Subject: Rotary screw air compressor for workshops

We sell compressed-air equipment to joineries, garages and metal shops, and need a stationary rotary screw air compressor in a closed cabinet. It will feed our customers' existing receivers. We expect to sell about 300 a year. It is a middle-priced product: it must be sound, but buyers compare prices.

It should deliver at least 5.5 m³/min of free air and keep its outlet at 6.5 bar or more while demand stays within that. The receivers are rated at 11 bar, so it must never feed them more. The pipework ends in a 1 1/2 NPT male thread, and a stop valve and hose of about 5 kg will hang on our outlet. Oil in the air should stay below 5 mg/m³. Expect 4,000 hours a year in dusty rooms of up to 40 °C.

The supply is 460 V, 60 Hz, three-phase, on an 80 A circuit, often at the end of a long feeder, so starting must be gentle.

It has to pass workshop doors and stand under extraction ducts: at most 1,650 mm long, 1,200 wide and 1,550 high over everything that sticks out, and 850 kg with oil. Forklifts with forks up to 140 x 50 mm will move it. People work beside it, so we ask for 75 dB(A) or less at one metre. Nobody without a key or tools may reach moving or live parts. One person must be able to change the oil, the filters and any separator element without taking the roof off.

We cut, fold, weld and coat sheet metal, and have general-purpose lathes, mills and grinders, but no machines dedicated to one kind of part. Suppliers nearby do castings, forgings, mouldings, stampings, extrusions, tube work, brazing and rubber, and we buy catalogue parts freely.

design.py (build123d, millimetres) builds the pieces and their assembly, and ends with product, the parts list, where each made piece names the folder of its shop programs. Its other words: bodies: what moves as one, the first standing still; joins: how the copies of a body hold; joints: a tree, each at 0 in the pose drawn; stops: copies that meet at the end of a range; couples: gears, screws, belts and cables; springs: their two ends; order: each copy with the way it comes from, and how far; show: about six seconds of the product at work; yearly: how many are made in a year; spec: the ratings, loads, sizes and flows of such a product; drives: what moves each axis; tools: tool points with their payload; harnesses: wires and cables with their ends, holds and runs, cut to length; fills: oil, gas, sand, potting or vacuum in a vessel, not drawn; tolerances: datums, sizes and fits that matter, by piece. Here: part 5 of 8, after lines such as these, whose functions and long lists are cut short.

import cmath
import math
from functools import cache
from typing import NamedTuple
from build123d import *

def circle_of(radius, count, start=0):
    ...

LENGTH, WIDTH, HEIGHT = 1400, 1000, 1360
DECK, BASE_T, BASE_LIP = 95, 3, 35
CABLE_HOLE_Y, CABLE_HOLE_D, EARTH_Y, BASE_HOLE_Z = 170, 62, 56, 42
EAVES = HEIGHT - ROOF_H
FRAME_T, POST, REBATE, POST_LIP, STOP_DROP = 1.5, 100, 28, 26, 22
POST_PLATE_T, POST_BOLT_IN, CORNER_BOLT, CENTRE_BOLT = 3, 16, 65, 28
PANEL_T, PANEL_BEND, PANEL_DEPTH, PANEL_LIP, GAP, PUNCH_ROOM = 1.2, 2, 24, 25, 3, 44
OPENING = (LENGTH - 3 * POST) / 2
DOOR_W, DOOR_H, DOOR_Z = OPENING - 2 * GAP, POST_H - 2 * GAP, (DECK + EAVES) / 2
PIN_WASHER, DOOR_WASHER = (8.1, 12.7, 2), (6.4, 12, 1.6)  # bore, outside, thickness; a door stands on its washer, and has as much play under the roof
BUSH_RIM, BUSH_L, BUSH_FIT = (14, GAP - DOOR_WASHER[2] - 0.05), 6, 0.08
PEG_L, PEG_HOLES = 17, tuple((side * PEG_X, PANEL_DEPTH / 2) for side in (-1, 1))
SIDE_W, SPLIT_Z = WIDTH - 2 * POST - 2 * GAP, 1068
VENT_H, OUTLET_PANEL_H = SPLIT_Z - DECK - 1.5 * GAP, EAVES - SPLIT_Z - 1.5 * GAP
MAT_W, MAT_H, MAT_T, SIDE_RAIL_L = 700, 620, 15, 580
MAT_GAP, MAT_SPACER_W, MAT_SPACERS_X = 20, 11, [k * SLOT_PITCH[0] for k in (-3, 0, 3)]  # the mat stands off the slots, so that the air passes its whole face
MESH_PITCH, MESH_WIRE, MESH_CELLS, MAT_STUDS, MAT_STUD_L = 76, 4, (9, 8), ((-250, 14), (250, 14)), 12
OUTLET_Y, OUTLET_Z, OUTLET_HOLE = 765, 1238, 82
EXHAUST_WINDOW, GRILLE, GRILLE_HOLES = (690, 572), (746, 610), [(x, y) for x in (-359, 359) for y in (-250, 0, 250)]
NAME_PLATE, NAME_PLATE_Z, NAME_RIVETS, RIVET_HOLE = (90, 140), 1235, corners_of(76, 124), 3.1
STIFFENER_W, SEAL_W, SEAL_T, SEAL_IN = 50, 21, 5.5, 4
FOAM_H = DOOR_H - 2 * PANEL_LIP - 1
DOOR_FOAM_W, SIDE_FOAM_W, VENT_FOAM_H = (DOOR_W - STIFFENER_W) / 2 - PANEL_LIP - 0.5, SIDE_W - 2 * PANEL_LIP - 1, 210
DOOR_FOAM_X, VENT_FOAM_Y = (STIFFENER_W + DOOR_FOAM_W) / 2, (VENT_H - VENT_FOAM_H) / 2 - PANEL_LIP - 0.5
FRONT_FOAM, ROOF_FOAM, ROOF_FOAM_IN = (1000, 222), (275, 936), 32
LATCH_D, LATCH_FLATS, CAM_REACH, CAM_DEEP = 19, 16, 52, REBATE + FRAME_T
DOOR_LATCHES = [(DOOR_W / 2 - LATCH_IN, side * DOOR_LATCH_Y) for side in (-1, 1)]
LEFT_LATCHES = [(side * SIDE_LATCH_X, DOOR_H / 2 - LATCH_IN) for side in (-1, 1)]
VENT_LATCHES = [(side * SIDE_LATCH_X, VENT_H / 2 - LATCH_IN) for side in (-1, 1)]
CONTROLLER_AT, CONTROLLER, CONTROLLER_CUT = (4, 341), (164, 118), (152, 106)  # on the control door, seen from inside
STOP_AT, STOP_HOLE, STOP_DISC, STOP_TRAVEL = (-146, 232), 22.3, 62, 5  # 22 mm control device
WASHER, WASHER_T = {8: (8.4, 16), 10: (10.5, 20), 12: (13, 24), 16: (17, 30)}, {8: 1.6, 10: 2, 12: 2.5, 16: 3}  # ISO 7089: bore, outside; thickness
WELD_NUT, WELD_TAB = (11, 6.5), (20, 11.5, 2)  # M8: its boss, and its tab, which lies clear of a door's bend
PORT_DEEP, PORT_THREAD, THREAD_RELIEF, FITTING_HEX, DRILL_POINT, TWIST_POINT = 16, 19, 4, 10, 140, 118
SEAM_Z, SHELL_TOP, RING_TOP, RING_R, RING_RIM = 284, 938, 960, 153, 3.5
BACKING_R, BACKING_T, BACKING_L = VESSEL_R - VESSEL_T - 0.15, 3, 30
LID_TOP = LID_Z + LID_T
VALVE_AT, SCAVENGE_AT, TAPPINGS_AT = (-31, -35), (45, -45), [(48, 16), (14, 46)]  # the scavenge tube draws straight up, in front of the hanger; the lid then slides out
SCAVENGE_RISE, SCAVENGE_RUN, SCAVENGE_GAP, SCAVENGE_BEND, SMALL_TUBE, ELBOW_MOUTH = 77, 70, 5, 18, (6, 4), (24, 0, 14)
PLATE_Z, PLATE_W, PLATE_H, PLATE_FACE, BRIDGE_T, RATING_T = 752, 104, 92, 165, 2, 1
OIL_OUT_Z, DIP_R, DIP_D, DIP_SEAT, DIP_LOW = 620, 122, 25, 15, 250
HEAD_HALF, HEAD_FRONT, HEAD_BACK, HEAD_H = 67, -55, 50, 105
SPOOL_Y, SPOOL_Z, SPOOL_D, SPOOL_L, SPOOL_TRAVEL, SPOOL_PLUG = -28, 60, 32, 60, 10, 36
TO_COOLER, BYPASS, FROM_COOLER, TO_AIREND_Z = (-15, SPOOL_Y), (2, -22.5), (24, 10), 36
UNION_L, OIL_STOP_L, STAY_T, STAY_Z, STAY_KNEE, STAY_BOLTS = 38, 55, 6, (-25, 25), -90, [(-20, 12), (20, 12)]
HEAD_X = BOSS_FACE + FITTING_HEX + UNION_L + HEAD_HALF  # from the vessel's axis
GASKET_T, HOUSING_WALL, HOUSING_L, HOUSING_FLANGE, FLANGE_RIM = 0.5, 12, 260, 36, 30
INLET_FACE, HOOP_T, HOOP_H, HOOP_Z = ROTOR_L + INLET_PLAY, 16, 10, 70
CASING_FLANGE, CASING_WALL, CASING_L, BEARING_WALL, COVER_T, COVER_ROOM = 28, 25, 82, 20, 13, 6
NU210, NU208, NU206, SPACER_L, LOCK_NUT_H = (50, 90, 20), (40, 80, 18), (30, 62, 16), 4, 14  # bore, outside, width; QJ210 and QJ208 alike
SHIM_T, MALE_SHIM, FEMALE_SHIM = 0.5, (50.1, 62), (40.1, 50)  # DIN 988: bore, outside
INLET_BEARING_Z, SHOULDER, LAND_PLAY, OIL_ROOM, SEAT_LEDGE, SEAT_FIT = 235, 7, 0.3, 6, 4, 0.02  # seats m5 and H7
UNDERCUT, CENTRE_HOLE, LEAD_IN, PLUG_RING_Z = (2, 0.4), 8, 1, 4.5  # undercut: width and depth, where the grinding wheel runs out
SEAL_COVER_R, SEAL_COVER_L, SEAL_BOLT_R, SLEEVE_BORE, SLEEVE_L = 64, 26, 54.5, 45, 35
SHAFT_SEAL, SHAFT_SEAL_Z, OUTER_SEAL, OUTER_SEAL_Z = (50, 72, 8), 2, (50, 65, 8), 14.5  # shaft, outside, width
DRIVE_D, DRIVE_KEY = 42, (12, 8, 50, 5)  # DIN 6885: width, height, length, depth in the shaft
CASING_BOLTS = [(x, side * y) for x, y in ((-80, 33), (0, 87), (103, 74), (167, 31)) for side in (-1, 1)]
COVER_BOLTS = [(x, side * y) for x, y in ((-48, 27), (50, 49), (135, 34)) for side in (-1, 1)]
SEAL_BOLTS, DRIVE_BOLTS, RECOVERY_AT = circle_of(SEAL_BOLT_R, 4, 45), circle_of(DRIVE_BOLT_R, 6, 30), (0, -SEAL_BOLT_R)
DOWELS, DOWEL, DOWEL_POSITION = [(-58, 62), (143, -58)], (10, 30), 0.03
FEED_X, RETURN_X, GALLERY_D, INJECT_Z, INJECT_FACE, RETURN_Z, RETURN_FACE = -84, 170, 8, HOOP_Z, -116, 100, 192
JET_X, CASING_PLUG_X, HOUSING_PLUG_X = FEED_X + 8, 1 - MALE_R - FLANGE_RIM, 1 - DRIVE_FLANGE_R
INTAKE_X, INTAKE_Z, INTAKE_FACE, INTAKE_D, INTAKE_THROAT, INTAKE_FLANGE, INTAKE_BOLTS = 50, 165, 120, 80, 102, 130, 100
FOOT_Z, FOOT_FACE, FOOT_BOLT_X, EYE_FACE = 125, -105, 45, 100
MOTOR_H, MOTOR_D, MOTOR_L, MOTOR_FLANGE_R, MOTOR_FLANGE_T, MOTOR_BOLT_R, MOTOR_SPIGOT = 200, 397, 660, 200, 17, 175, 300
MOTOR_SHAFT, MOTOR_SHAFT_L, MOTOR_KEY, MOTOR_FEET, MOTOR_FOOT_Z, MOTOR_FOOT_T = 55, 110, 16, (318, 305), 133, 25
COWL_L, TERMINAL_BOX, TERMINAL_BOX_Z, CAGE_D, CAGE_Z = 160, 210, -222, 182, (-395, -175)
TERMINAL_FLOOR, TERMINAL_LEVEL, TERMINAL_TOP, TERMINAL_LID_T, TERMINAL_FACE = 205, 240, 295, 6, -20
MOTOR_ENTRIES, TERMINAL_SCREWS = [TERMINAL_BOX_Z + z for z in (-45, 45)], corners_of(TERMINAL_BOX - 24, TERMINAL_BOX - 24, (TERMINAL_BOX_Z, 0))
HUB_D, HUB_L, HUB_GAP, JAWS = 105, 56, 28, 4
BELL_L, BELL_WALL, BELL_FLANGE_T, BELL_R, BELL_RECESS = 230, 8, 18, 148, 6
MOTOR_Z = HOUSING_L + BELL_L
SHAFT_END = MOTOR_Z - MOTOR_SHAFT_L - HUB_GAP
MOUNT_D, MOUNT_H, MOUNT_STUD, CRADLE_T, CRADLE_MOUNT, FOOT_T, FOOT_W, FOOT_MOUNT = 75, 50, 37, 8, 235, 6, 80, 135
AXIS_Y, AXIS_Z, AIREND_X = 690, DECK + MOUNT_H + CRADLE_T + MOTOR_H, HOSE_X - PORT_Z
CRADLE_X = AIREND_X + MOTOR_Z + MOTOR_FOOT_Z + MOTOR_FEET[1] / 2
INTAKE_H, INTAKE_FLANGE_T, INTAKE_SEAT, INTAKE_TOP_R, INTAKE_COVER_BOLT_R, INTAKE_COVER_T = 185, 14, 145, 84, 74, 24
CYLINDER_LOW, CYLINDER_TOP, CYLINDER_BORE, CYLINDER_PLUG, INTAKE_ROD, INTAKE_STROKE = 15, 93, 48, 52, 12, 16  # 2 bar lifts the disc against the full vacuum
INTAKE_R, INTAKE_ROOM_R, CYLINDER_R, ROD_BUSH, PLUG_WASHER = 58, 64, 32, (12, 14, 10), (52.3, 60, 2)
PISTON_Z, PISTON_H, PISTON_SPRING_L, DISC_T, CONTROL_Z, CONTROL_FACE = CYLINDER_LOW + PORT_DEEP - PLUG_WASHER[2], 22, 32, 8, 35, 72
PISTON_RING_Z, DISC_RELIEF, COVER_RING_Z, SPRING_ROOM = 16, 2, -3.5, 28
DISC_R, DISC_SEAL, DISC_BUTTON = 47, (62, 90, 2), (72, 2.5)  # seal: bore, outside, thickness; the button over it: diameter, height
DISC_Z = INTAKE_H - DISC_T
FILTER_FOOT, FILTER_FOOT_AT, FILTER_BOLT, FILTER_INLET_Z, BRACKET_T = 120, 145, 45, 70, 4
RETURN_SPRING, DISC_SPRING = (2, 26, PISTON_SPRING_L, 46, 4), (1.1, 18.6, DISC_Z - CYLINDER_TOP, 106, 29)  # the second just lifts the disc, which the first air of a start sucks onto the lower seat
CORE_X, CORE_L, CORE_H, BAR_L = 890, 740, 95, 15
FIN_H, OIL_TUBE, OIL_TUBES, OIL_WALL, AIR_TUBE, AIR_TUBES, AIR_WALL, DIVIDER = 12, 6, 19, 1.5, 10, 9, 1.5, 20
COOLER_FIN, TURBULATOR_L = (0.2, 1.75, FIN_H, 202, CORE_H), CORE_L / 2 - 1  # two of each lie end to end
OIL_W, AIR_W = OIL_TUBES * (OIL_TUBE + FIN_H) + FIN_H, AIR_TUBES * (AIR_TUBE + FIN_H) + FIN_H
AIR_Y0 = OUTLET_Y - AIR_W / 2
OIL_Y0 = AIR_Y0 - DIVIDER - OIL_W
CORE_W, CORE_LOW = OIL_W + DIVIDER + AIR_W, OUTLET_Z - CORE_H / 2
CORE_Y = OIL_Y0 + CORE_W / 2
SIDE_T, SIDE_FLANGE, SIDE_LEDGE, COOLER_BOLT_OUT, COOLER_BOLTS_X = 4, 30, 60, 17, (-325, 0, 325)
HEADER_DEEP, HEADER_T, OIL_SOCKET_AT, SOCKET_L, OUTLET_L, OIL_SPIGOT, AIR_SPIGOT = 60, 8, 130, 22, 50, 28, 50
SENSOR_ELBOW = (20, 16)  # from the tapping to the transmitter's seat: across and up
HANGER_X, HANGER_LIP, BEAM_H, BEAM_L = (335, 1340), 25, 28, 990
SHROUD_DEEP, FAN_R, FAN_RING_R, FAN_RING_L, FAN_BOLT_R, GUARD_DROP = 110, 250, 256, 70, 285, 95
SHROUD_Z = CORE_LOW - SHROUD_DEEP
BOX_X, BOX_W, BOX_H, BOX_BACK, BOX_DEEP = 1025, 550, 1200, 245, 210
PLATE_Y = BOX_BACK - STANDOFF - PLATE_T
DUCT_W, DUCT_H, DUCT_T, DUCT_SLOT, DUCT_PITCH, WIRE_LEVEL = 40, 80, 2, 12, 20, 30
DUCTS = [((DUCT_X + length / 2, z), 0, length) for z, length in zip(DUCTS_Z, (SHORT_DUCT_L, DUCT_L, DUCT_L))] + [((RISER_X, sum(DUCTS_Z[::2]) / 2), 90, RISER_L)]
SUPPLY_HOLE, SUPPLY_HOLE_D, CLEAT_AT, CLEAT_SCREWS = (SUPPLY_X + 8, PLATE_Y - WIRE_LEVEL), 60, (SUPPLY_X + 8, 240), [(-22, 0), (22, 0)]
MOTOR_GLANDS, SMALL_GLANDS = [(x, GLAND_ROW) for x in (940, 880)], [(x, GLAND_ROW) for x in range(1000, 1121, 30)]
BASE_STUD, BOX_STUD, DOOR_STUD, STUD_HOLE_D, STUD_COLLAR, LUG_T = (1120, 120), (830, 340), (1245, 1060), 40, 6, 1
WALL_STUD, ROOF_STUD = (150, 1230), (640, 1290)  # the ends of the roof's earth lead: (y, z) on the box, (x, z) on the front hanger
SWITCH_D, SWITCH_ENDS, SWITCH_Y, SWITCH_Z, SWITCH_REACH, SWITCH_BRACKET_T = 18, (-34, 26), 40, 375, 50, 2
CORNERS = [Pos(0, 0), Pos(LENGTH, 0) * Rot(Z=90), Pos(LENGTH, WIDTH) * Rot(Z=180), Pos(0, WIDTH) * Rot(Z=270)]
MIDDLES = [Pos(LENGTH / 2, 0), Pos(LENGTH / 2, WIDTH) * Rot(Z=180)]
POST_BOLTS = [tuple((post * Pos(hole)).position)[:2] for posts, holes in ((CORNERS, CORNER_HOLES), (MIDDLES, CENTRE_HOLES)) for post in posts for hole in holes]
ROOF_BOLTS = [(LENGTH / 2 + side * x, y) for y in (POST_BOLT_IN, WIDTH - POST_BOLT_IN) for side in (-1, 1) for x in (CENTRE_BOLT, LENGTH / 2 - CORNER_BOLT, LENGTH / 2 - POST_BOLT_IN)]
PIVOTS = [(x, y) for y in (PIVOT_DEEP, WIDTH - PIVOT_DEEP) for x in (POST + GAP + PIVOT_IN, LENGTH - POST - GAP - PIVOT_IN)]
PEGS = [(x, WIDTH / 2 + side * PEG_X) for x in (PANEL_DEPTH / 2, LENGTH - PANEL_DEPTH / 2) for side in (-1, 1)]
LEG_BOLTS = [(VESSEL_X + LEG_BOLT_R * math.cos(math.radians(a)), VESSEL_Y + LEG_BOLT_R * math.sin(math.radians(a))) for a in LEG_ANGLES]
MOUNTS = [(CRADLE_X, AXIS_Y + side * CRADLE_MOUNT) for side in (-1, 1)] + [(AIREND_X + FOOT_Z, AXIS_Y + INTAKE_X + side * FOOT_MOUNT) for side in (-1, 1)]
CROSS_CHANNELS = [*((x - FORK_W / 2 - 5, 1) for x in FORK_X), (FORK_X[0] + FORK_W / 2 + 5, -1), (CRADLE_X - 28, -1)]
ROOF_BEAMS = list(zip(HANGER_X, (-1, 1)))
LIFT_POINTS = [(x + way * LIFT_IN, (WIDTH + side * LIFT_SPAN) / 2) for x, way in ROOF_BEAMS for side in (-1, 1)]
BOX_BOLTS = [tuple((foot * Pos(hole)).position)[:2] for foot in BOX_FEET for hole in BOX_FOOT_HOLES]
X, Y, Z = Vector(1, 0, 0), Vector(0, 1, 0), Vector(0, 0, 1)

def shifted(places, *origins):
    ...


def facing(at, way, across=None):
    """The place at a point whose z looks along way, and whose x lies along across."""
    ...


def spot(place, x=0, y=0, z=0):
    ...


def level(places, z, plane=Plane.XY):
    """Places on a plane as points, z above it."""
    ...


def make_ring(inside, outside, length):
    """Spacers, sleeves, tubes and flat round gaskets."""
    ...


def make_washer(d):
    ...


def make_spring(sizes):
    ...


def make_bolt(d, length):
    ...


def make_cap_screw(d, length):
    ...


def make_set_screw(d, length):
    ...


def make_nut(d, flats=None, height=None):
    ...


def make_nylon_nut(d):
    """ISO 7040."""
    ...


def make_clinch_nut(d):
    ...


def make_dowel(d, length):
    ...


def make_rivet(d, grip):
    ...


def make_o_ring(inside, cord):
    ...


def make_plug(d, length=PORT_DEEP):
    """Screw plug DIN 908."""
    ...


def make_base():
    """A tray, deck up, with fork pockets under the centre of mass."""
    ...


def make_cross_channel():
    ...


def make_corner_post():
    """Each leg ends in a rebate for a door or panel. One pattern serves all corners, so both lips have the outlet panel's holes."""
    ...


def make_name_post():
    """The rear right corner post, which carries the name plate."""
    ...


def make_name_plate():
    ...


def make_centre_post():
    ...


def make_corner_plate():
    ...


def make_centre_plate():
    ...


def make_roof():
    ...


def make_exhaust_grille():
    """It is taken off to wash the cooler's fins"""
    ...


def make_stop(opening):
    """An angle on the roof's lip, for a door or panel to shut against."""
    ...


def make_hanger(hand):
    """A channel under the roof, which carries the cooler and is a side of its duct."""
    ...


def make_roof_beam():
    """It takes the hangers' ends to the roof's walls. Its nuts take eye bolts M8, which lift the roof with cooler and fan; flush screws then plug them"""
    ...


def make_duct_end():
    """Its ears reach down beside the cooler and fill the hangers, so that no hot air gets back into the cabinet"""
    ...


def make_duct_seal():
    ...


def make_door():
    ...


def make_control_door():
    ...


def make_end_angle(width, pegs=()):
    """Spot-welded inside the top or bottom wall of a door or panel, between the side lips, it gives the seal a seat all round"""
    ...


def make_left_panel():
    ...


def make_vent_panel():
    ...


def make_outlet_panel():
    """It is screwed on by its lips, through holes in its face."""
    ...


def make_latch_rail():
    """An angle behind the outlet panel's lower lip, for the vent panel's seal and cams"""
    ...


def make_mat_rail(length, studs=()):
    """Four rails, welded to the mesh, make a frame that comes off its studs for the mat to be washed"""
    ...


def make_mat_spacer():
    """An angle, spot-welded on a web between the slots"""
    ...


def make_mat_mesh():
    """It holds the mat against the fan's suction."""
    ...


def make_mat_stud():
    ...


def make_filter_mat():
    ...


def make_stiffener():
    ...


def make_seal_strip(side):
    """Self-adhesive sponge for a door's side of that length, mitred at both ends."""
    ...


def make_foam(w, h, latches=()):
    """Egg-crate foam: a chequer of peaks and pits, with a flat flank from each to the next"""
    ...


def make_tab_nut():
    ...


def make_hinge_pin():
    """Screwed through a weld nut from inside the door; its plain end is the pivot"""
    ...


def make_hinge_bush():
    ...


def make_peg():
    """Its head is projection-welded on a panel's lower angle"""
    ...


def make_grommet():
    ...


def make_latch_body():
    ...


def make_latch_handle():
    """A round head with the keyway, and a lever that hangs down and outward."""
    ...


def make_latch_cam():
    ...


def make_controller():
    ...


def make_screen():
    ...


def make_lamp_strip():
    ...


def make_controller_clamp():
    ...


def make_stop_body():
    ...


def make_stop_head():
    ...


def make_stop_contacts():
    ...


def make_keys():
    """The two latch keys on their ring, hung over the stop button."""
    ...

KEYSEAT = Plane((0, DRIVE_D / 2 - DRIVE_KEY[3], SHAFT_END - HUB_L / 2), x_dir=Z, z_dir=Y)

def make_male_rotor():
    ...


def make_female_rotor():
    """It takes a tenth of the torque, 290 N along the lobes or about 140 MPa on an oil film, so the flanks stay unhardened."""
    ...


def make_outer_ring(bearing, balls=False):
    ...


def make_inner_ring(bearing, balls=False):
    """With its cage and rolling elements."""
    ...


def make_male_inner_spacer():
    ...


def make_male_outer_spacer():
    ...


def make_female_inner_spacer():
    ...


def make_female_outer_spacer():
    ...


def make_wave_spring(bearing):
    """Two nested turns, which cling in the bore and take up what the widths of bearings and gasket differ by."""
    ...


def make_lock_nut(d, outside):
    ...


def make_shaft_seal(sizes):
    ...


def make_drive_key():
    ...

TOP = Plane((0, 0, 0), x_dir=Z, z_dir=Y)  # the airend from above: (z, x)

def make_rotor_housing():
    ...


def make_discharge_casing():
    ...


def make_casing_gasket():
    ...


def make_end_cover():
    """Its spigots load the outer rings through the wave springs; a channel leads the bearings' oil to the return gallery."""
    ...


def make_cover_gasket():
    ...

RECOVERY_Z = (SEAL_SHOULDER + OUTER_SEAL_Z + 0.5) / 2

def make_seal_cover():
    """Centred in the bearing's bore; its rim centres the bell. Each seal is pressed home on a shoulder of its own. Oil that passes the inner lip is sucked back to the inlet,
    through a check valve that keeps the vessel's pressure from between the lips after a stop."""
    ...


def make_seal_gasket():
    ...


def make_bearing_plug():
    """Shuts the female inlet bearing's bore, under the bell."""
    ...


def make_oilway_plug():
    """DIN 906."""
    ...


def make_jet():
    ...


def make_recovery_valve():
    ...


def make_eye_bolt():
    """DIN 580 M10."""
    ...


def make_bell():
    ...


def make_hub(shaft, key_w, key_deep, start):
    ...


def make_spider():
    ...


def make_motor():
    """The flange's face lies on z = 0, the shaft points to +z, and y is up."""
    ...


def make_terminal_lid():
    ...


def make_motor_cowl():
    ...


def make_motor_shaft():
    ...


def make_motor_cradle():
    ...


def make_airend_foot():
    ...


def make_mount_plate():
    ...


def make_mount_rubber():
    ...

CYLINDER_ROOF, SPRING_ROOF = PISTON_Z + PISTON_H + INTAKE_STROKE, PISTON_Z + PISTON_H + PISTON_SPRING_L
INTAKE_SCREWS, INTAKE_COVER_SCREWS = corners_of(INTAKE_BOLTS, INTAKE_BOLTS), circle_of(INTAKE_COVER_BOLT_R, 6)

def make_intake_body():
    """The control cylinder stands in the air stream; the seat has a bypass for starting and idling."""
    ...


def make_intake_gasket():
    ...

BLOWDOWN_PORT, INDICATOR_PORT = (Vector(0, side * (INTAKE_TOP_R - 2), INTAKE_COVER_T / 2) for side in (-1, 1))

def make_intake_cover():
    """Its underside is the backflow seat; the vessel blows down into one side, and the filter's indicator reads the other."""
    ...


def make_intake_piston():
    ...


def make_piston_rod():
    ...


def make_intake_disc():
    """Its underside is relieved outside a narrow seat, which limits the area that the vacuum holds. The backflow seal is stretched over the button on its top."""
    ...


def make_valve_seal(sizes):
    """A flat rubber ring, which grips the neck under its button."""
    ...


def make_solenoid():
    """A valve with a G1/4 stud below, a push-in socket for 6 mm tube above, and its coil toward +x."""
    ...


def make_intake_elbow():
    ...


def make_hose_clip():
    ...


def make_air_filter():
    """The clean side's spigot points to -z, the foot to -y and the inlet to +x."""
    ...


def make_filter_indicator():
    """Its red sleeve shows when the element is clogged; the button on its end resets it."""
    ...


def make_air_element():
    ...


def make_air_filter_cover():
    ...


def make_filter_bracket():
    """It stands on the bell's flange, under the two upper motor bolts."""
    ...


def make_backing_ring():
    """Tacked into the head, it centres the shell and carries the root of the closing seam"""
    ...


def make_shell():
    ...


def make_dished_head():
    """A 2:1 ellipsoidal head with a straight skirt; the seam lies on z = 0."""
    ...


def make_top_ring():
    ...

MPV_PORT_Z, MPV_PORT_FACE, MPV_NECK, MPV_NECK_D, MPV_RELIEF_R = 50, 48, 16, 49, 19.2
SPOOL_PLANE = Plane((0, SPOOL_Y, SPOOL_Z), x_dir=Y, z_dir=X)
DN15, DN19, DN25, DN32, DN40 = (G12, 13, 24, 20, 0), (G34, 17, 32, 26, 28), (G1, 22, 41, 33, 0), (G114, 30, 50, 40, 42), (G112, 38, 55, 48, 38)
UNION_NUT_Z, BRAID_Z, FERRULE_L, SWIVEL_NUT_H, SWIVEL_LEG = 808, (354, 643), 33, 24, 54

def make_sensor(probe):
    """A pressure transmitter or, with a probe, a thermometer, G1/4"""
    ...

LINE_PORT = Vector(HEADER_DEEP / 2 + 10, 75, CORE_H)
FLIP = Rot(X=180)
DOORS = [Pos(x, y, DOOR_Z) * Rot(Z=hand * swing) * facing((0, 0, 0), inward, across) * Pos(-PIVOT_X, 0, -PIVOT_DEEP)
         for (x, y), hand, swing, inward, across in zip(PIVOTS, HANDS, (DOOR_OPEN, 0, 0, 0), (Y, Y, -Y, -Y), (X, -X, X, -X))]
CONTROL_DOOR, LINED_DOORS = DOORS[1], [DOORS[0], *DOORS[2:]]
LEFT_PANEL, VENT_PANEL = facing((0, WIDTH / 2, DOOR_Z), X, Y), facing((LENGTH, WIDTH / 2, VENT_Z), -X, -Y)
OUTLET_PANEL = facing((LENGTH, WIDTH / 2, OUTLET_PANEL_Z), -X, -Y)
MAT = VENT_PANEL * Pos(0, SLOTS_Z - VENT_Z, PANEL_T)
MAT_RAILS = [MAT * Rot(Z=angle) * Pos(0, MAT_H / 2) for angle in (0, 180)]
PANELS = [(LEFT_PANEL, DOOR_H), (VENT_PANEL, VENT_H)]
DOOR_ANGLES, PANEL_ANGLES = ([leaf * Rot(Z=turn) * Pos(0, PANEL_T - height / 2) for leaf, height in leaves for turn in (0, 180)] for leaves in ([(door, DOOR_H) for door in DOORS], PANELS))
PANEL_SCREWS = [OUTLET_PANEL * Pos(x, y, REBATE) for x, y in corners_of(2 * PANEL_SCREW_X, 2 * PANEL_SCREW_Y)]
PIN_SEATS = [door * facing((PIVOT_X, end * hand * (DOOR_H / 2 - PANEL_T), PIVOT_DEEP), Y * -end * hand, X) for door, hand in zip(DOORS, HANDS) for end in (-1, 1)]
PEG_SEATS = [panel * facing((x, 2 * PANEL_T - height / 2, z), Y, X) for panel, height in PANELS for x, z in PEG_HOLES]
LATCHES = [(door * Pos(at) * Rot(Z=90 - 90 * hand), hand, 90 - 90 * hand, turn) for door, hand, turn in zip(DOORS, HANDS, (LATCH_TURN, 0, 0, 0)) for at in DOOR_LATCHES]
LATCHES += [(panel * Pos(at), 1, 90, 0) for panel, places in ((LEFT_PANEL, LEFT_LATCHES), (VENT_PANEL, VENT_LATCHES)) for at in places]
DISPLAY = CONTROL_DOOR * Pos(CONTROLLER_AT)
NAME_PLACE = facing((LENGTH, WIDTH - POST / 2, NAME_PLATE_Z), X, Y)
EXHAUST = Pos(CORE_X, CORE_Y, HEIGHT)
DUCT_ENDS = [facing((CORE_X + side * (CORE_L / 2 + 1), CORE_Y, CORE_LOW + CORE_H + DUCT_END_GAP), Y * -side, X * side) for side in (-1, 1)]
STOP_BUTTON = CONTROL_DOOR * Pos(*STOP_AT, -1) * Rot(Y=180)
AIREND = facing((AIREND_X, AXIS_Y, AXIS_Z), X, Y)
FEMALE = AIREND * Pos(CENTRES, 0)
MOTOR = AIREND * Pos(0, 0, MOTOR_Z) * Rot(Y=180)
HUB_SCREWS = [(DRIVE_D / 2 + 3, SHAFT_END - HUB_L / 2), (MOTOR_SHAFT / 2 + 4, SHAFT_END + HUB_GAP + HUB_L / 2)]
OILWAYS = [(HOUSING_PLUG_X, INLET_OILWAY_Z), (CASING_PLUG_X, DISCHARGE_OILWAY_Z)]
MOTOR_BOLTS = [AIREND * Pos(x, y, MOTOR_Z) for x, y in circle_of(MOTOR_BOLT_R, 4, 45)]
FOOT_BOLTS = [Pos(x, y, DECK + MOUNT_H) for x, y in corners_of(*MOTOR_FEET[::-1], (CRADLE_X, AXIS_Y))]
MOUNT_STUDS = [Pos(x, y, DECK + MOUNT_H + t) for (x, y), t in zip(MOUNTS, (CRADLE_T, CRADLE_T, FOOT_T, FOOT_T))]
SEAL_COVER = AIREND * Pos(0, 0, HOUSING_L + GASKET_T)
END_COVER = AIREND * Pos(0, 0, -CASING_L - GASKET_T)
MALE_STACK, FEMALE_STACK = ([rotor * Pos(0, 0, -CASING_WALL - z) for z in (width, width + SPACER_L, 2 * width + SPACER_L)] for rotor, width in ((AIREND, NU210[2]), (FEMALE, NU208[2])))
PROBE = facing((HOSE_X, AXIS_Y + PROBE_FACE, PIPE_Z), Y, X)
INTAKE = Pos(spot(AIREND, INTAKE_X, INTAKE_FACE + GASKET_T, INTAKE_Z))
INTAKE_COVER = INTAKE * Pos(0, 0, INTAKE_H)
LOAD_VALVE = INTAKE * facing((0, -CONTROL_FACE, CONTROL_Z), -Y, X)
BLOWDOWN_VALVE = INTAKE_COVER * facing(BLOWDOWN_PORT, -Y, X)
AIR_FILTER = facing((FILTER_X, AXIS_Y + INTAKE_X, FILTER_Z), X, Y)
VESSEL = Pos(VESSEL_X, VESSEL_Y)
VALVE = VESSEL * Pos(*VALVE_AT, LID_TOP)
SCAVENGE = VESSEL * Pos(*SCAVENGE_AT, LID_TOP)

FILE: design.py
CHECK_VALVE = SCAVENGE * facing((SCAVENGE_RUN, 0, SCAVENGE_RISE), X)
TAPPINGS = [VESSEL * Pos(x, y, LID_TOP) for x, y in TAPPINGS_AT]
FILTER_HEAD = VESSEL * Pos(HEAD_X, -SPOOL_Y, OIL_OUT_Z - SPOOL_Z)
HEAD_STAY = FILTER_HEAD * facing((0, HEAD_FRONT, 0), -Y, X)
SPOOL = FILTER_HEAD * SPOOL_PLANE.location

OIL_FINS_Y = [OIL_Y0 + k * (FIN_H + OIL_TUBE) for k in range(OIL_TUBES + 1)]
AIR_FINS_Y = [AIR_Y0 + k * (FIN_H + AIR_TUBE) for k in range(AIR_TUBES + 1)]
OIL_HEADERS, AIR_HEADERS = ([Pos(CORE_X, y, CORE_LOW) * Rot(Z=angle) * Pos(CORE_L / 2, 0) for angle in (180, 0)] for y in (OIL_Y0 + OIL_W / 2, OUTLET_Y))
OIL_SOCKETS = [header * Pos(HEADER_DEEP / 2, OIL_SOCKET_AT) * FLIP for header in OIL_HEADERS]
AIR_SOCKET, OUTLET = (header * facing((HEADER_DEEP, 0, CORE_H / 2), X, -Z) for header in AIR_HEADERS)
LINE_TAPPING = AIR_HEADERS[1] * facing(LINE_PORT, Z, -Y)
TRANSMITTER = LINE_TAPPING * facing((SENSOR_ELBOW[0], 0, SENSOR_ELBOW[1]), X, Y)
COOLER_SIDES = [Pos(CORE_X, CORE_Y, CORE_LOW) * Rot(Z=angle) * Pos(0, CORE_W / 2) for angle in (180, 0)]
TURBULATORS_X = (CORE_X - CORE_L / 2, CORE_X + CORE_L / 2 - TURBULATOR_L)
COOLER_BOLTS = [Pos(CORE_X + x, CORE_Y + side * (CORE_W / 2 + COOLER_BOLT_OUT), CORE_LOW) for side in (-1, 1) for x in COOLER_BOLTS_X]
FAN = Pos(CORE_X, CORE_Y, SHROUD_Z)
FAN_BOLTS = [FAN * Pos(at) for at in circle_of(FAN_BOLT_R, 4, 45)]

# Oil ports: head to cooler, cooler to head, cooler in, cooler out
OIL_PORTS = [FILTER_HEAD * Pos(*TO_COOLER, HEAD_H), FILTER_HEAD * Pos(*FROM_COOLER, HEAD_H)]
OIL_PORTS += [socket * Pos(0, 0, SOCKET_L) for socket in OIL_SOCKETS]
OIL_STUDS = [spot(port, z=FITTING_HEX) for port in OIL_PORTS]
OIL_ELBOWS = [FILTER_HEAD * facing((0, HEAD_BACK, TO_AIREND_Z), Y, Z), AIREND * facing((INJECT_FACE, 0, INJECT_Z), -X, Y)]
INJECT_STUDS = [spot(place, DN19[4], 0, DN19[4]) for place in OIL_ELBOWS]
OIL_STOP = Pos(INJECT_STUDS[1])  # the vessel's oil stands 100 over the rotors' axes; this valve keeps it from running into the stopped airend
VALVE_PORT = VALVE * facing((0, MPV_PORT_FACE, MPV_PORT_Z), Y, Z)
AIR_ELBOW = VALVE_PORT * Pos(0, 0, FITTING_HEX)
VALVE_STUD, COOLER_STUD = spot(AIR_ELBOW, DN32[4], 0, SWIVEL_LEG), spot(AIR_SOCKET, z=SOCKET_L + FITTING_HEX)
RETURN_HOSE_Z, INJECT_HOSE_Z, AIR_HOSE_X, HOSE_BEND = 870, 780, 240, 100
HOT_ROUTE = [OIL_STUDS[0], OIL_STUDS[0] + Z * 220, OIL_STUDS[2] - Z * 100, OIL_STUDS[2]]
COLD_ROUTE = [OIL_STUDS[1], *(Vector(stud.X, stud.Y, RETURN_HOSE_Z) for stud in OIL_STUDS[1::2]), OIL_STUDS[3]]
INJECT_ROUTE = [INJECT_STUDS[0], *(Vector(stud.X, stud.Y, INJECT_HOSE_Z) for stud in INJECT_STUDS), spot(OIL_STOP, z=OIL_STOP_L)]
AIR_ROUTE = [VALVE_STUD, Vector(VALVE_STUD.X, VALVE_STUD.Y, OUTLET_Z), Vector(AIR_HOSE_X, OUTLET_Y, OUTLET_Z), COOLER_STUD]


def on_plate(at, height=0):
    return facing((at[0], PLATE_Y - height, at[1]), -Y, X)


def on_back(at):
    return facing((at[0], BOX_BACK, at[1]), Y, X)


DUCT_PLACES = [on_plate(at) * Rot(Z=angle) for at, angle, _ in DUCTS]
DOOR_SWITCH = facing((BOX_X - BOX_W / 2 + PANEL_T + SWITCH_REACH, SWITCH_Y, SWITCH_Z), Y, X)
CLEAT = on_plate(CLEAT_AT, WIRE_LEVEL)
CLEAT_LOW, CLEAT_TOP = PLATE_Y - WIRE_LEVEL - BOX_BACK + PANEL_T, 18
GLANDS = [*map(on_back, MOTOR_GLANDS), *(MOTOR * facing((TERMINAL_BOX / 2, TERMINAL_LEVEL, z), X, Y) for z in MOTOR_ENTRIES)]
EARTH_STUDS = [facing((*BASE_STUD, DECK), Z, Y), facing((BOX_STUD[0], BOX_BACK - PANEL_T, BOX_STUD[1]), -Y, X), facing((DOOR_STUD[0], PANEL_T, DOOR_STUD[1]), Y, -Z),
               facing((BOX_X - BOX_W / 2, *WALL_STUD), -X, Y), facing((ROOF_STUD[0], OIL_Y0 - SIDE_FLANGE, ROOF_STUD[1]), -Y, X)]
# Tie mounts: on what, the way they face, and their places with the way of the bundle
DOOR_LOOM_X, DECK_LOOM_Y, RISING_LOOM_X, TIE_PITCH, AIREND_TIE_PITCH = 1225, 380, 1105, 140, 125
TIE_MOUNTS = {name: (on, facing(at, normal, along)) for on, normal, rows in (
    ("Electrical box", -X, [("wall", (BOX_X + BOX_W / 2 - PANEL_T, PLATE_Y - WIRE_LEVEL, 880), -Z)]),
    ("Control door", Y, [("hinge", (DOOR_LOOM_X, PANEL_T, 880), Z), ("stop", (DOOR_LOOM_X, PANEL_T, 960), Z), ("panel", (1140, PANEL_T, DOOR_Z + CONTROLLER_AT[1]), -X)]),
    ("Base", Z, [*((f"deck{k + 1}", (920 - k * TIE_PITCH, DECK_LOOM_Y, DECK), -X) for k in range(3)), *((f"bell{k + 1}", (550, 460 + k * TIE_PITCH, DECK), Y) for k in range(2)),
                 *((f"airend{k + 1}", (480 - k * AIREND_TIE_PITCH, AXIS_Y + INTAKE_X, DECK), -X) for k in range(3))]),
    ("Electrical box", Y, [(f"back{k + 1}", (RISING_LOOM_X, BOX_BACK, 490 + k * TIE_PITCH), Z) for k in range(4)]),
    ("Shroud", X, [(f"shroud{k + 1}", (CORE_X + CORE_L / 2 - SIDE_FLANGE, 370 + k * TIE_PITCH, SHROUD_Z + 20), Y) for k in range(3)]),
    ("Filter bracket", -X, [(name, spot(AIREND, x, y, MOTOR_Z - BELL_FLANGE_T - BRACKET_T), Y) for name, x, y in (("bracket", -50, 210), ("scavenge", 20, 265))]),
    ("Outlet header", X, [("header", spot(AIR_HEADERS[1], HEADER_DEEP, -80, 20), Z)])) for name, at, along in rows}


def seals(place, w, h, start):
    """Two opposite strips on a door's lips: upright from start 0, level from 90."""
    return [place * Rot(Z=angle) * Pos((h if start else w) / 2 - SEAL_IN, 0, PANEL_DEPTH) for angle in (start, start + 180)]


if __name__ == "__main__":
    assembly = Compound(children=[
        make_base(),  # Base-1
        *[facing((x, WIDTH / 2, BASE_T), Y * -way, X * way) * make_cross_channel() for x, way in CROSS_CHANNELS],  # Cross channel
        *[Pos(x, y, DECK - BASE_T) * FLIP * make_clinch_nut(8) for x, y in POST_BOLTS + BOX_BOLTS],  # Deck nut
        *[Pos(x, y, DECK - BASE_T) * FLIP * make_clinch_nut(10) for x, y in LEG_BOLTS],  # Leg nut
        *[Pos(x, y, DECK - BASE_T) * FLIP * make_clinch_nut(12) for x, y in MOUNTS],  # Mount deck nut
        facing((LENGTH - BASE_T, EARTH_Y, BASE_HOLE_Z), -X) * make_clinch_nut(6),  # Earth nut-1
        facing((LENGTH, EARTH_Y, BASE_HOLE_Z), X) * make_bolt(6, 12),  # Earth bolt-1
        *[CORNERS[k] * Pos(0, 0, DECK) * make_corner_post() for k in (0, 1, 3)],  # Corner post
        CORNERS[2] * Pos(0, 0, DECK) * make_name_post(),  # Name post-1
        NAME_PLACE * make_name_plate(),  # Name plate-1
        *[NAME_PLACE * Pos(x, y, RATING_T) * make_rivet(3, FRAME_T + RATING_T) for x, y in NAME_RIVETS],  # Name rivet
        *[post * Pos(0, 0, DECK) * make_centre_post() for post in MIDDLES],  # Centre post
        *[post * Pos(0, 0, z) * make_corner_plate() for post in CORNERS for z in (DECK, EAVES - POST_PLATE_T)],  # Corner plate
        *[post * Pos(0, 0, z) * make_centre_plate() for post in MIDDLES for z in (DECK, EAVES - POST_PLATE_T)],  # Centre plate
        *[Pos(x, y, DECK + POST_PLATE_T) * make_bolt(8, 16) for x, y in POST_BOLTS],  # Post bolt
        Pos(0, 0, EAVES) * make_roof(),  # Roof-1
        EXHAUST * make_exhaust_grille(),  # Exhaust grille-1
        *[EXHAUST * Pos(x, y, -FRAME_T) * FLIP * make_clinch_nut(6) for x, y in GRILLE_HOLES],  # Grille nut
        *[EXHAUST * Pos(x, y, FRAME_T) * make_bolt(6, 10) for x, y in GRILLE_HOLES],  # Grille bolt
        *[Pos(x, y, EAVES + FRAME_T) * make_clinch_nut(8) for x, y in ROOF_BOLTS],  # Roof nut
        *[Pos(x, y, EAVES - POST_PLATE_T) * FLIP * make_bolt(8, 16) for x, y in ROOF_BOLTS],  # Roof bolt
        *[post * Pos(side * (POST + OPENING) / 2, 0, EAVES) * make_stop(OPENING) for post in MIDDLES for side in (-1, 1)],  # Door stop
        *[post * Pos(WIDTH / 2, 0, EAVES) * make_stop(WIDTH - 2 * POST) for post in CORNERS[1::2]],  # Panel stop
        facing((sum(HANGER_X) / 2, OIL_Y0 - SIDE_FLANGE, CORE_LOW + SIDE_LEDGE), X, Y) * make_hanger(1),  # Front hanger-1
        facing((sum(HANGER_X) / 2, OIL_Y0 + CORE_W + SIDE_FLANGE, CORE_LOW + SIDE_LEDGE), -X, -Y) * make_hanger(-1),  # Rear hanger-1
        *[place * make_duct_end() for place in DUCT_ENDS],  # Duct end
        *[place * make_duct_seal() for place in DUCT_ENDS],  # Duct seal
        *[facing((x, WIDTH / 2, HEIGHT - FRAME_T - BEAM_H), Y * -way, X * way) * make_roof_beam() for x, way in ROOF_BEAMS],  # Roof beam
        *[Pos(x, y, HEIGHT - 2 * FRAME_T) * FLIP * make_clinch_nut(8) for x, y in LIFT_POINTS],  # Lifting nut
        *[Pos(x, y, HEIGHT) * make_set_screw(8, 10) for x, y in LIFT_POINTS],  # Lifting plug
        Pos(sum(HANGER_X) / 2, ROOF_FOAM_IN + FRONT_FOAM[1] / 2, HEIGHT - FRAME_T) * FLIP * make_foam(*FRONT_FOAM),  # Roof front foam-1
        Pos(ROOF_FOAM_IN + ROOF_FOAM[0] / 2, WIDTH / 2, HEIGHT - FRAME_T) * FLIP * make_foam(*ROOF_FOAM),  # Roof left foam-1

        *[door * make_door() for door in LINED_DOORS],  # Door
        CONTROL_DOOR * make_control_door(),  # Control door-1

        *[place * make_end_angle(DOOR_W) for place in DOOR_ANGLES],  # Door angle
        *[place * make_end_angle(SIDE_W, PEG_HOLES) for place in PANEL_ANGLES],  # Panel angle
        *[door * Pos(0, 0, PANEL_T) * make_stiffener() for door in LINED_DOORS],  # Stiffener
        *[door * Pos(-DOOR_FOAM_X, 0, PANEL_T) * make_foam(DOOR_FOAM_W, FOAM_H) for door in LINED_DOORS],  # Hinge side foam
        *[door * Pos(DOOR_FOAM_X, 0, PANEL_T) * make_foam(DOOR_FOAM_W, FOAM_H, tuple(shifted(DOOR_LATCHES, (-DOOR_FOAM_X, 0)))) for door in LINED_DOORS],  # Latch side foam
        *[place * make_seal_strip(DOOR_H) for door, w in [*((door, DOOR_W) for door in DOORS), (LEFT_PANEL, SIDE_W)] for place in seals(door, w, DOOR_H, 0)],  # Long seal
        *[place * make_seal_strip(DOOR_W) for door in DOORS for place in seals(door, DOOR_W, DOOR_H, 90)],  # Short seal
        *[place * make_seal_strip(SIDE_W) for panel, height in PANELS for place in seals(panel, SIDE_W, height, 90)],  # Panel seal
        *[place * make_seal_strip(VENT_H) for place in seals(VENT_PANEL, SIDE_W, VENT_H, 0)],  # Vent seal
        *[seat * make_tab_nut() for seat in PIN_SEATS],  # Pin nut
        *[seat * Pos(0, 0, WELD_NUT[1]) * make_ring(*PIN_WASHER) for seat in PIN_SEATS],  # Pin washer
        *[seat * Pos(0, 0, WELD_NUT[1] + PIN_WASHER[2]) * make_hinge_pin() for seat in PIN_SEATS],  # Hinge pin
        *[Pos(x, y, DECK + BUSH_RIM[1]) * make_ring(*DOOR_WASHER) for x, y in PIVOTS],  # Door washer
        *[facing((x, y, z), way) * make_hinge_bush() for x, y in PIVOTS for z, way in ((DECK, Z), (EAVES, -Z))],  # Hinge bush
        *[seat * make_peg() for seat in PEG_SEATS],  # Peg
        *[Pos(x, y, DECK) * make_grommet() for x, y in PEGS],  # Grommet
        LEFT_PANEL * make_left_panel(),  # Left panel-1
        LEFT_PANEL * Pos(0, 0, PANEL_T) * make_foam(SIDE_FOAM_W, FOAM_H, tuple(LEFT_LATCHES)),  # Left foam-1
        VENT_PANEL * make_vent_panel(),  # Vent panel-1
        VENT_PANEL * Pos(0, VENT_FOAM_Y, PANEL_T) * make_foam(SIDE_FOAM_W, VENT_FOAM_H, tuple(shifted(VENT_LATCHES, (0, -VENT_FOAM_Y)))),  # Vent foam-1
        *[MAT * Pos(x, 0) * make_mat_spacer() for x in MAT_SPACERS_X],  # Mat spacer
        MAT * Pos(0, 0, MAT_GAP) * make_filter_mat(),  # Filter mat-1
        MAT * Pos(0, 0, MAT_GAP + MAT_T) * make_mat_mesh(),  # Mat mesh-1
        *[place * make_mat_rail(MAT_W, MAT_STUDS) for place in MAT_RAILS],  # Mat rail
        *[place * Pos(at) * make_mat_stud() for place in MAT_RAILS for at in MAT_STUDS],  # Mat stud
        *[place * Pos(*at, PANEL_T) * make_nylon_nut(6) for place in MAT_RAILS for at in MAT_STUDS],  # Mat nut
        *[MAT * Rot(Z=angle) * Pos(0, MAT_W / 2) * make_mat_rail(SIDE_RAIL_L) for angle in (90, 270)],  # Mat side rail
        OUTLET_PANEL * make_outlet_panel(),  # Outlet panel-1
        OUTLET_PANEL * Pos(0, -OUTLET_PANEL_H / 2, REBATE) * make_latch_rail(),  # Latch rail-1
        *[place * Pos(0, 0, FRAME_T) * make_clinch_nut(6) for place in PANEL_SCREWS],  # Panel nut
        *[place * Pos(0, 0, -PANEL_T) * FLIP * make_cap_screw(6, 12) for place in PANEL_SCREWS],  # Panel screw
        *[place * make_latch_body() for place, *_ in LATCHES],  # Latch body
        *[place * Pos(0, 0, PANEL_T) * make_nut(LATCH_D, 24, 4) for place, *_ in LATCHES],  # Latch nut
        *[place * Rot(Z=hand * turn) * make_latch_handle() for place, hand, _, turn in LATCHES],  # Latch handle
        *[place * Pos(0, 0, CAM_DEEP) * Rot(Z=shut + hand * turn) * make_latch_cam() for place, hand, shut, turn in LATCHES],  # Latch cam
        *[place * Pos(0, 0, CAM_DEEP + 3) * make_cap_screw(5, 10) for place, *_ in LATCHES],  # Cam screw
        DISPLAY * make_controller(),  # Controller-1
        DISPLAY * make_screen(),  # Screen-1
        DISPLAY * make_lamp_strip(),  # Lamp strip-1
        DISPLAY * make_controller_clamp(),  # Controller clamp-1
        STOP_BUTTON * Pos(0, 0, -1) * make_ring(STOP_HOLE, STOP_DISC, 1),  # Stop disc-1
        STOP_BUTTON * make_stop_body(),  # Stop body-1
        STOP_BUTTON * make_stop_head(),  # Stop head-1
        STOP_BUTTON * Pos(0, 0, -1 - PANEL_T) * FLIP * make_ring(22, 29, 6),  # Stop nut-1
        STOP_BUTTON * make_stop_contacts(),  # Stop contacts-1
        STOP_BUTTON * Pos(0, -6.45, 6) * Rot(Z=-14) * make_keys(),  # Keys-1

        AIREND * make_male_rotor(),  # Male rotor-1
        FEMALE * make_female_rotor(),  # Female rotor-1
        AIREND * make_rotor_housing(),  # Rotor housing-1
        AIREND * make_discharge_casing(),  # Discharge casing-1
        AIREND * make_casing_gasket(),  # Casing gasket-1
        *[AIREND * Pos(x, y, -DOWEL[1] / 2) * make_dowel(*DOWEL) for x, y in DOWELS],  # Dowel
        *[AIREND * Pos(x, y, -CASING_FLANGE) * FLIP * make_cap_screw(12, 45) for x, y in CASING_BOLTS],  # Casing screw
        *[AIREND * facing((JET_X, 0, z), -X) * make_jet() for _, z in OILWAYS],  # Jet
        *[AIREND * facing((x, 0, z), -X) * make_oilway_plug() for x, z in OILWAYS],  # Oilway plug
        AIREND * facing((INTAKE_X, EYE_FACE, HOOP_Z), Y, X) * make_eye_bolt(),  # Eye bolt-1
        *[place * make_outer_ring(NU210) for place in (MALE_STACK[0], AIREND * Pos(0, 0, INLET_BEARING_Z))],  # Male roller outer
        *[place * make_inner_ring(NU210) for place in (MALE_STACK[0], AIREND * Pos(0, 0, INLET_BEARING_Z))],  # Male roller inner
        MALE_STACK[1] * Pos(0, 0, SHIM_T) * make_male_inner_spacer(),  # Male inner spacer-1
        MALE_STACK[1] * make_ring(*MALE_SHIM, SHIM_T),  # Male shim-1
        MALE_STACK[1] * make_male_outer_spacer(),  # Male outer spacer-1
        MALE_STACK[2] * make_outer_ring(NU210, True),  # Male thrust outer-1
        MALE_STACK[2] * make_inner_ring(NU210, True),  # Male thrust inner-1
        MALE_STACK[2] * FLIP * make_lock_nut(NU210[0], 70),  # Male lock nut-1
        MALE_STACK[2] * FLIP * make_wave_spring(NU210),  # Male wave spring-1
        FEMALE_STACK[0] * make_outer_ring(NU208),  # Female roller outer-1
        FEMALE_STACK[0] * make_inner_ring(NU208),  # Female roller inner-1
        FEMALE_STACK[1] * Pos(0, 0, SHIM_T) * make_female_inner_spacer(),  # Female inner spacer-1
        FEMALE_STACK[1] * make_ring(*FEMALE_SHIM, SHIM_T),  # Female shim-1
        FEMALE_STACK[1] * make_female_outer_spacer(),  # Female outer spacer-1
        FEMALE_STACK[2] * make_outer_ring(NU208, True),  # Female thrust outer-1
        FEMALE_STACK[2] * make_inner_ring(NU208, True),  # Female thrust inner-1
        FEMALE_STACK[2] * FLIP * make_lock_nut(NU208[0], 58),  # Female lock nut-1
        FEMALE_STACK[2] * FLIP * make_wave_spring(NU208),  # Female wave spring-1
        FEMALE * Pos(0, 0, INLET_BEARING_Z) * make_outer_ring(NU206),  # Female inlet outer-1
        FEMALE * Pos(0, 0, INLET_BEARING_Z) * make_inner_ring(NU206),  # Female inlet inner-1
        FEMALE * Pos(0, 0, INLET_BEARING_Z + NU206[2]) * make_bearing_plug(),  # Bearing plug-1
        FEMALE * Pos(0, 0, INLET_BEARING_Z + NU206[2] + PLUG_RING_Z) * make_o_ring(58.5, 2),  # Plug ring-1
        END_COVER * make_cover_gasket(),  # Cover gasket-1
        END_COVER * make_end_cover(),  # End cover-1
        *[END_COVER * Pos(x, y, -COVER_T) * FLIP * make_cap_screw(8, 25) for x, y in COVER_BOLTS],  # End cover screw
        AIREND * Pos(0, 0, INLET_BEARING_Z + NU210[2]) * make_ring(SLEEVE_BORE, SHAFT_SEAL[0], SLEEVE_L),  # Seal sleeve-1
        AIREND * Pos(*RECOVERY_AT, HOUSING_L - 1) * make_recovery_valve(),  # Recovery valve-1
        AIREND * Pos(0, 0, HOUSING_L) * make_seal_gasket(),  # Seal gasket-1
        SEAL_COVER * make_seal_cover(),  # Seal cover-1
        SEAL_COVER * Pos(0, 0, SHAFT_SEAL_Z) * make_shaft_seal(SHAFT_SEAL),  # Shaft seal-1
        SEAL_COVER * Pos(0, 0, OUTER_SEAL_Z) * make_shaft_seal(OUTER_SEAL),  # Outer shaft seal-1
        *[SEAL_COVER * Pos(x, y, SEAL_COVER_L) * make_cap_screw(8, 40) for x, y in SEAL_BOLTS],  # Seal cover screw
        SEAL_COVER * facing((0, 0.5 - SEAL_COVER_R, RECOVERY_Z), -Y) * make_set_screw(4, 5),  # Recovery plug-1
        PROBE * make_sensor(40),  # Temperature probe-1

        AIREND * KEYSEAT.location * make_drive_key(),  # Drive key-1
        AIREND * Pos(0, 0, SHAFT_END) * make_hub(DRIVE_D, DRIVE_KEY[0], 3.3, 0),  # Airend hub-1
        AIREND * Pos(0, 0, SHAFT_END) * make_spider(),  # Spider-1
        MOTOR * Pos(0, 0, MOTOR_SHAFT_L) * make_hub(MOTOR_SHAFT, MOTOR_KEY, 4.3, 180 / JAWS),  # Motor hub-1
        *[AIREND * facing((0, key_top + 20, z), Y) * make_set_screw(8, 20) for key_top, z in HUB_SCREWS],  # Hub screw
        AIREND * Pos(0, 0, HOUSING_L) * make_bell(),  # Bell-1
        *[AIREND * Pos(x, y, HOUSING_L + BELL_FLANGE_T) * make_cap_screw(12, 35) for x, y in DRIVE_BOLTS],  # Bell screw
        MOTOR * make_motor(),  # Motor-1
        MOTOR * make_motor_cowl(),  # Motor cowl-1
        MOTOR * make_terminal_lid(),  # Terminal lid-1
        *[MOTOR * facing(at, Y) * make_cap_screw(6, 16) for at in level(TERMINAL_SCREWS, TERMINAL_TOP + TERMINAL_LID_T, TOP)],  # Terminal screw
        MOTOR * make_motor_shaft(),  # Motor shaft-1
        *[place * Pos(0, 0, -BELL_FLANGE_T - under) * FLIP * make_bolt(16, 65) for place, under in zip(MOTOR_BOLTS, (BRACKET_T, BRACKET_T, 0, 0))],  # Motor bolt
        *[place * Pos(0, 0, MOTOR_FLANGE_T) * make_washer(16) for place in MOTOR_BOLTS],  # Motor washer
        *[place * Pos(0, 0, MOTOR_FLANGE_T + WASHER_T[16]) * make_nylon_nut(16) for place in MOTOR_BOLTS],  # Motor nut
        Pos(CRADLE_X, AXIS_Y, DECK + MOUNT_H) * make_motor_cradle(),  # Motor cradle-1
        *[place * FLIP * make_bolt(16, 60) for place in FOOT_BOLTS],  # Cradle bolt
        *[place * Pos(0, 0, CRADLE_T + MOTOR_FOOT_T) * make_washer(16) for place in FOOT_BOLTS],  # Cradle washer
        *[place * Pos(0, 0, CRADLE_T + MOTOR_FOOT_T + WASHER_T[16]) * make_nylon_nut(16) for place in FOOT_BOLTS],  # Cradle nut
        Pos(AIREND_X + FOOT_Z, AXIS_Y + INTAKE_X, DECK + MOUNT_H) * make_airend_foot(),  # Airend foot-1
        *[AIREND * facing((INTAKE_X + side * FOOT_BOLT_X, FOOT_FACE - FOOT_T, FOOT_Z), -Y) * make_bolt(12, 20) for side in (-1, 1)],  # Foot bolt
        *[facing((x, y, z), way) * make_mount_plate() for z, way in ((DECK, Z), (DECK + MOUNT_H, -Z)) for x, y in MOUNTS],  # Mount plate
        *[Pos(x, y, DECK) * make_mount_rubber() for x, y in MOUNTS],  # Mount rubber
        *[place * make_washer(12) for place in MOUNT_STUDS],  # Mount washer
        *[place * Pos(0, 0, WASHER_T[12]) * make_nylon_nut(12) for place in MOUNT_STUDS],  # Mount nut

        INTAKE * Pos(0, 0, -GASKET_T) * make_intake_gasket(),  # Intake gasket-1
        INTAKE * make_intake_body(),  # Intake body-1
        *[INTAKE * Pos(x, y, INTAKE_FLANGE_T) * make_cap_screw(10, 30) for x, y in INTAKE_SCREWS],  # Intake screw
        INTAKE * Pos(0, 0, SPRING_ROOF) * make_ring(ROD_BUSH[0], ROD_BUSH[1] + 0.04, ROD_BUSH[2]),  # Rod bush-1
        INTAKE * Pos(0, 0, CYLINDER_LOW) * FLIP * make_ring(*PLUG_WASHER),  # Plug washer-1
        INTAKE * Pos(0, 0, CYLINDER_LOW - PLUG_WASHER[2]) * FLIP * make_plug(CYLINDER_PLUG),  # Cylinder plug-1
        INTAKE * Pos(0, 0, PISTON_Z) * make_intake_piston(),  # Intake piston-1
        INTAKE * Pos(0, 0, PISTON_Z + PISTON_H) * make_piston_rod(),  # Piston rod-1
        INTAKE * Pos(0, 0, PISTON_Z + PISTON_RING_Z) * make_o_ring(42.5, 3),  # Intake piston ring-1
        INTAKE * Pos(0, 0, PISTON_Z + PISTON_H) * make_spring(RETURN_SPRING),  # Return spring-1
        INTAKE * Pos(0, 0, CYLINDER_TOP) * make_spring(DISC_SPRING),  # Disc spring-1
        INTAKE * Pos(0, 0, DISC_Z) * make_intake_disc(),  # Intake disc-1
        INTAKE_COVER * Pos(0, 0, -DISC_SEAL[2]) * make_valve_seal(DISC_SEAL),  # Disc seal-1
        INTAKE_COVER * make_intake_cover(),  # Intake cover-1
        INTAKE_COVER * Pos(0, 0, COVER_RING_Z) * make_o_ring(124.5, 2),  # Intake cover ring-1
        *[INTAKE_COVER * Pos(x, y, INTAKE_COVER_T) * make_cap_screw(8, 40) for x, y in INTAKE_COVER_SCREWS],  # Intake cover screw
        LOAD_VALVE * make_solenoid(),  # Load solenoid-1
        BLOWDOWN_VALVE * make_solenoid(),  # Blowdown solenoid-1
        INTAKE_COVER * facing(INDICATOR_PORT, Y, X) * make_filter_indicator(),  # Service indicator-1
        INTAKE_COVER * Pos(0, 0, INTAKE_COVER_T) * make_intake_elbow(),  # Intake elbow-1
        *[place * make_hose_clip() for place in (INTAKE_COVER * Pos(0, 0, INTAKE_COVER_T + 18), AIR_FILTER * Pos(0, 0, -18))],  # Hose clip
        AIR_FILTER * make_air_filter(),  # Air filter-1
        AIR_FILTER * make_air_element(),  # Air element-1
        AIR_FILTER * make_air_filter_cover(),  # Air filter cover-1
        AIREND * Pos(0, 0, MOTOR_Z - BELL_FLANGE_T) * make_filter_bracket(),  # Filter bracket-1
        *[AIR_FILTER * facing((side * FILTER_BOLT, -FILTER_FOOT - BRACKET_T, FILTER_FOOT_AT), -Y) * make_bolt(8, 16) for side in (-1, 1)],  # Filter bolt

        VESSEL * Pos(0, 0, SEAM_Z) * make_shell(),  # Shell-1
        VESSEL * Pos(0, 0, SEAM_Z - BACKING_L / 2) * make_backing_ring(),  # Backing ring-1
        VESSEL * Pos(0, 0, SEAM_Z) * make_dished_head(),  # Dished head-1
        VESSEL * Pos(0, 0, SHELL_TOP) * make_top_ring(),  # Top ring-1
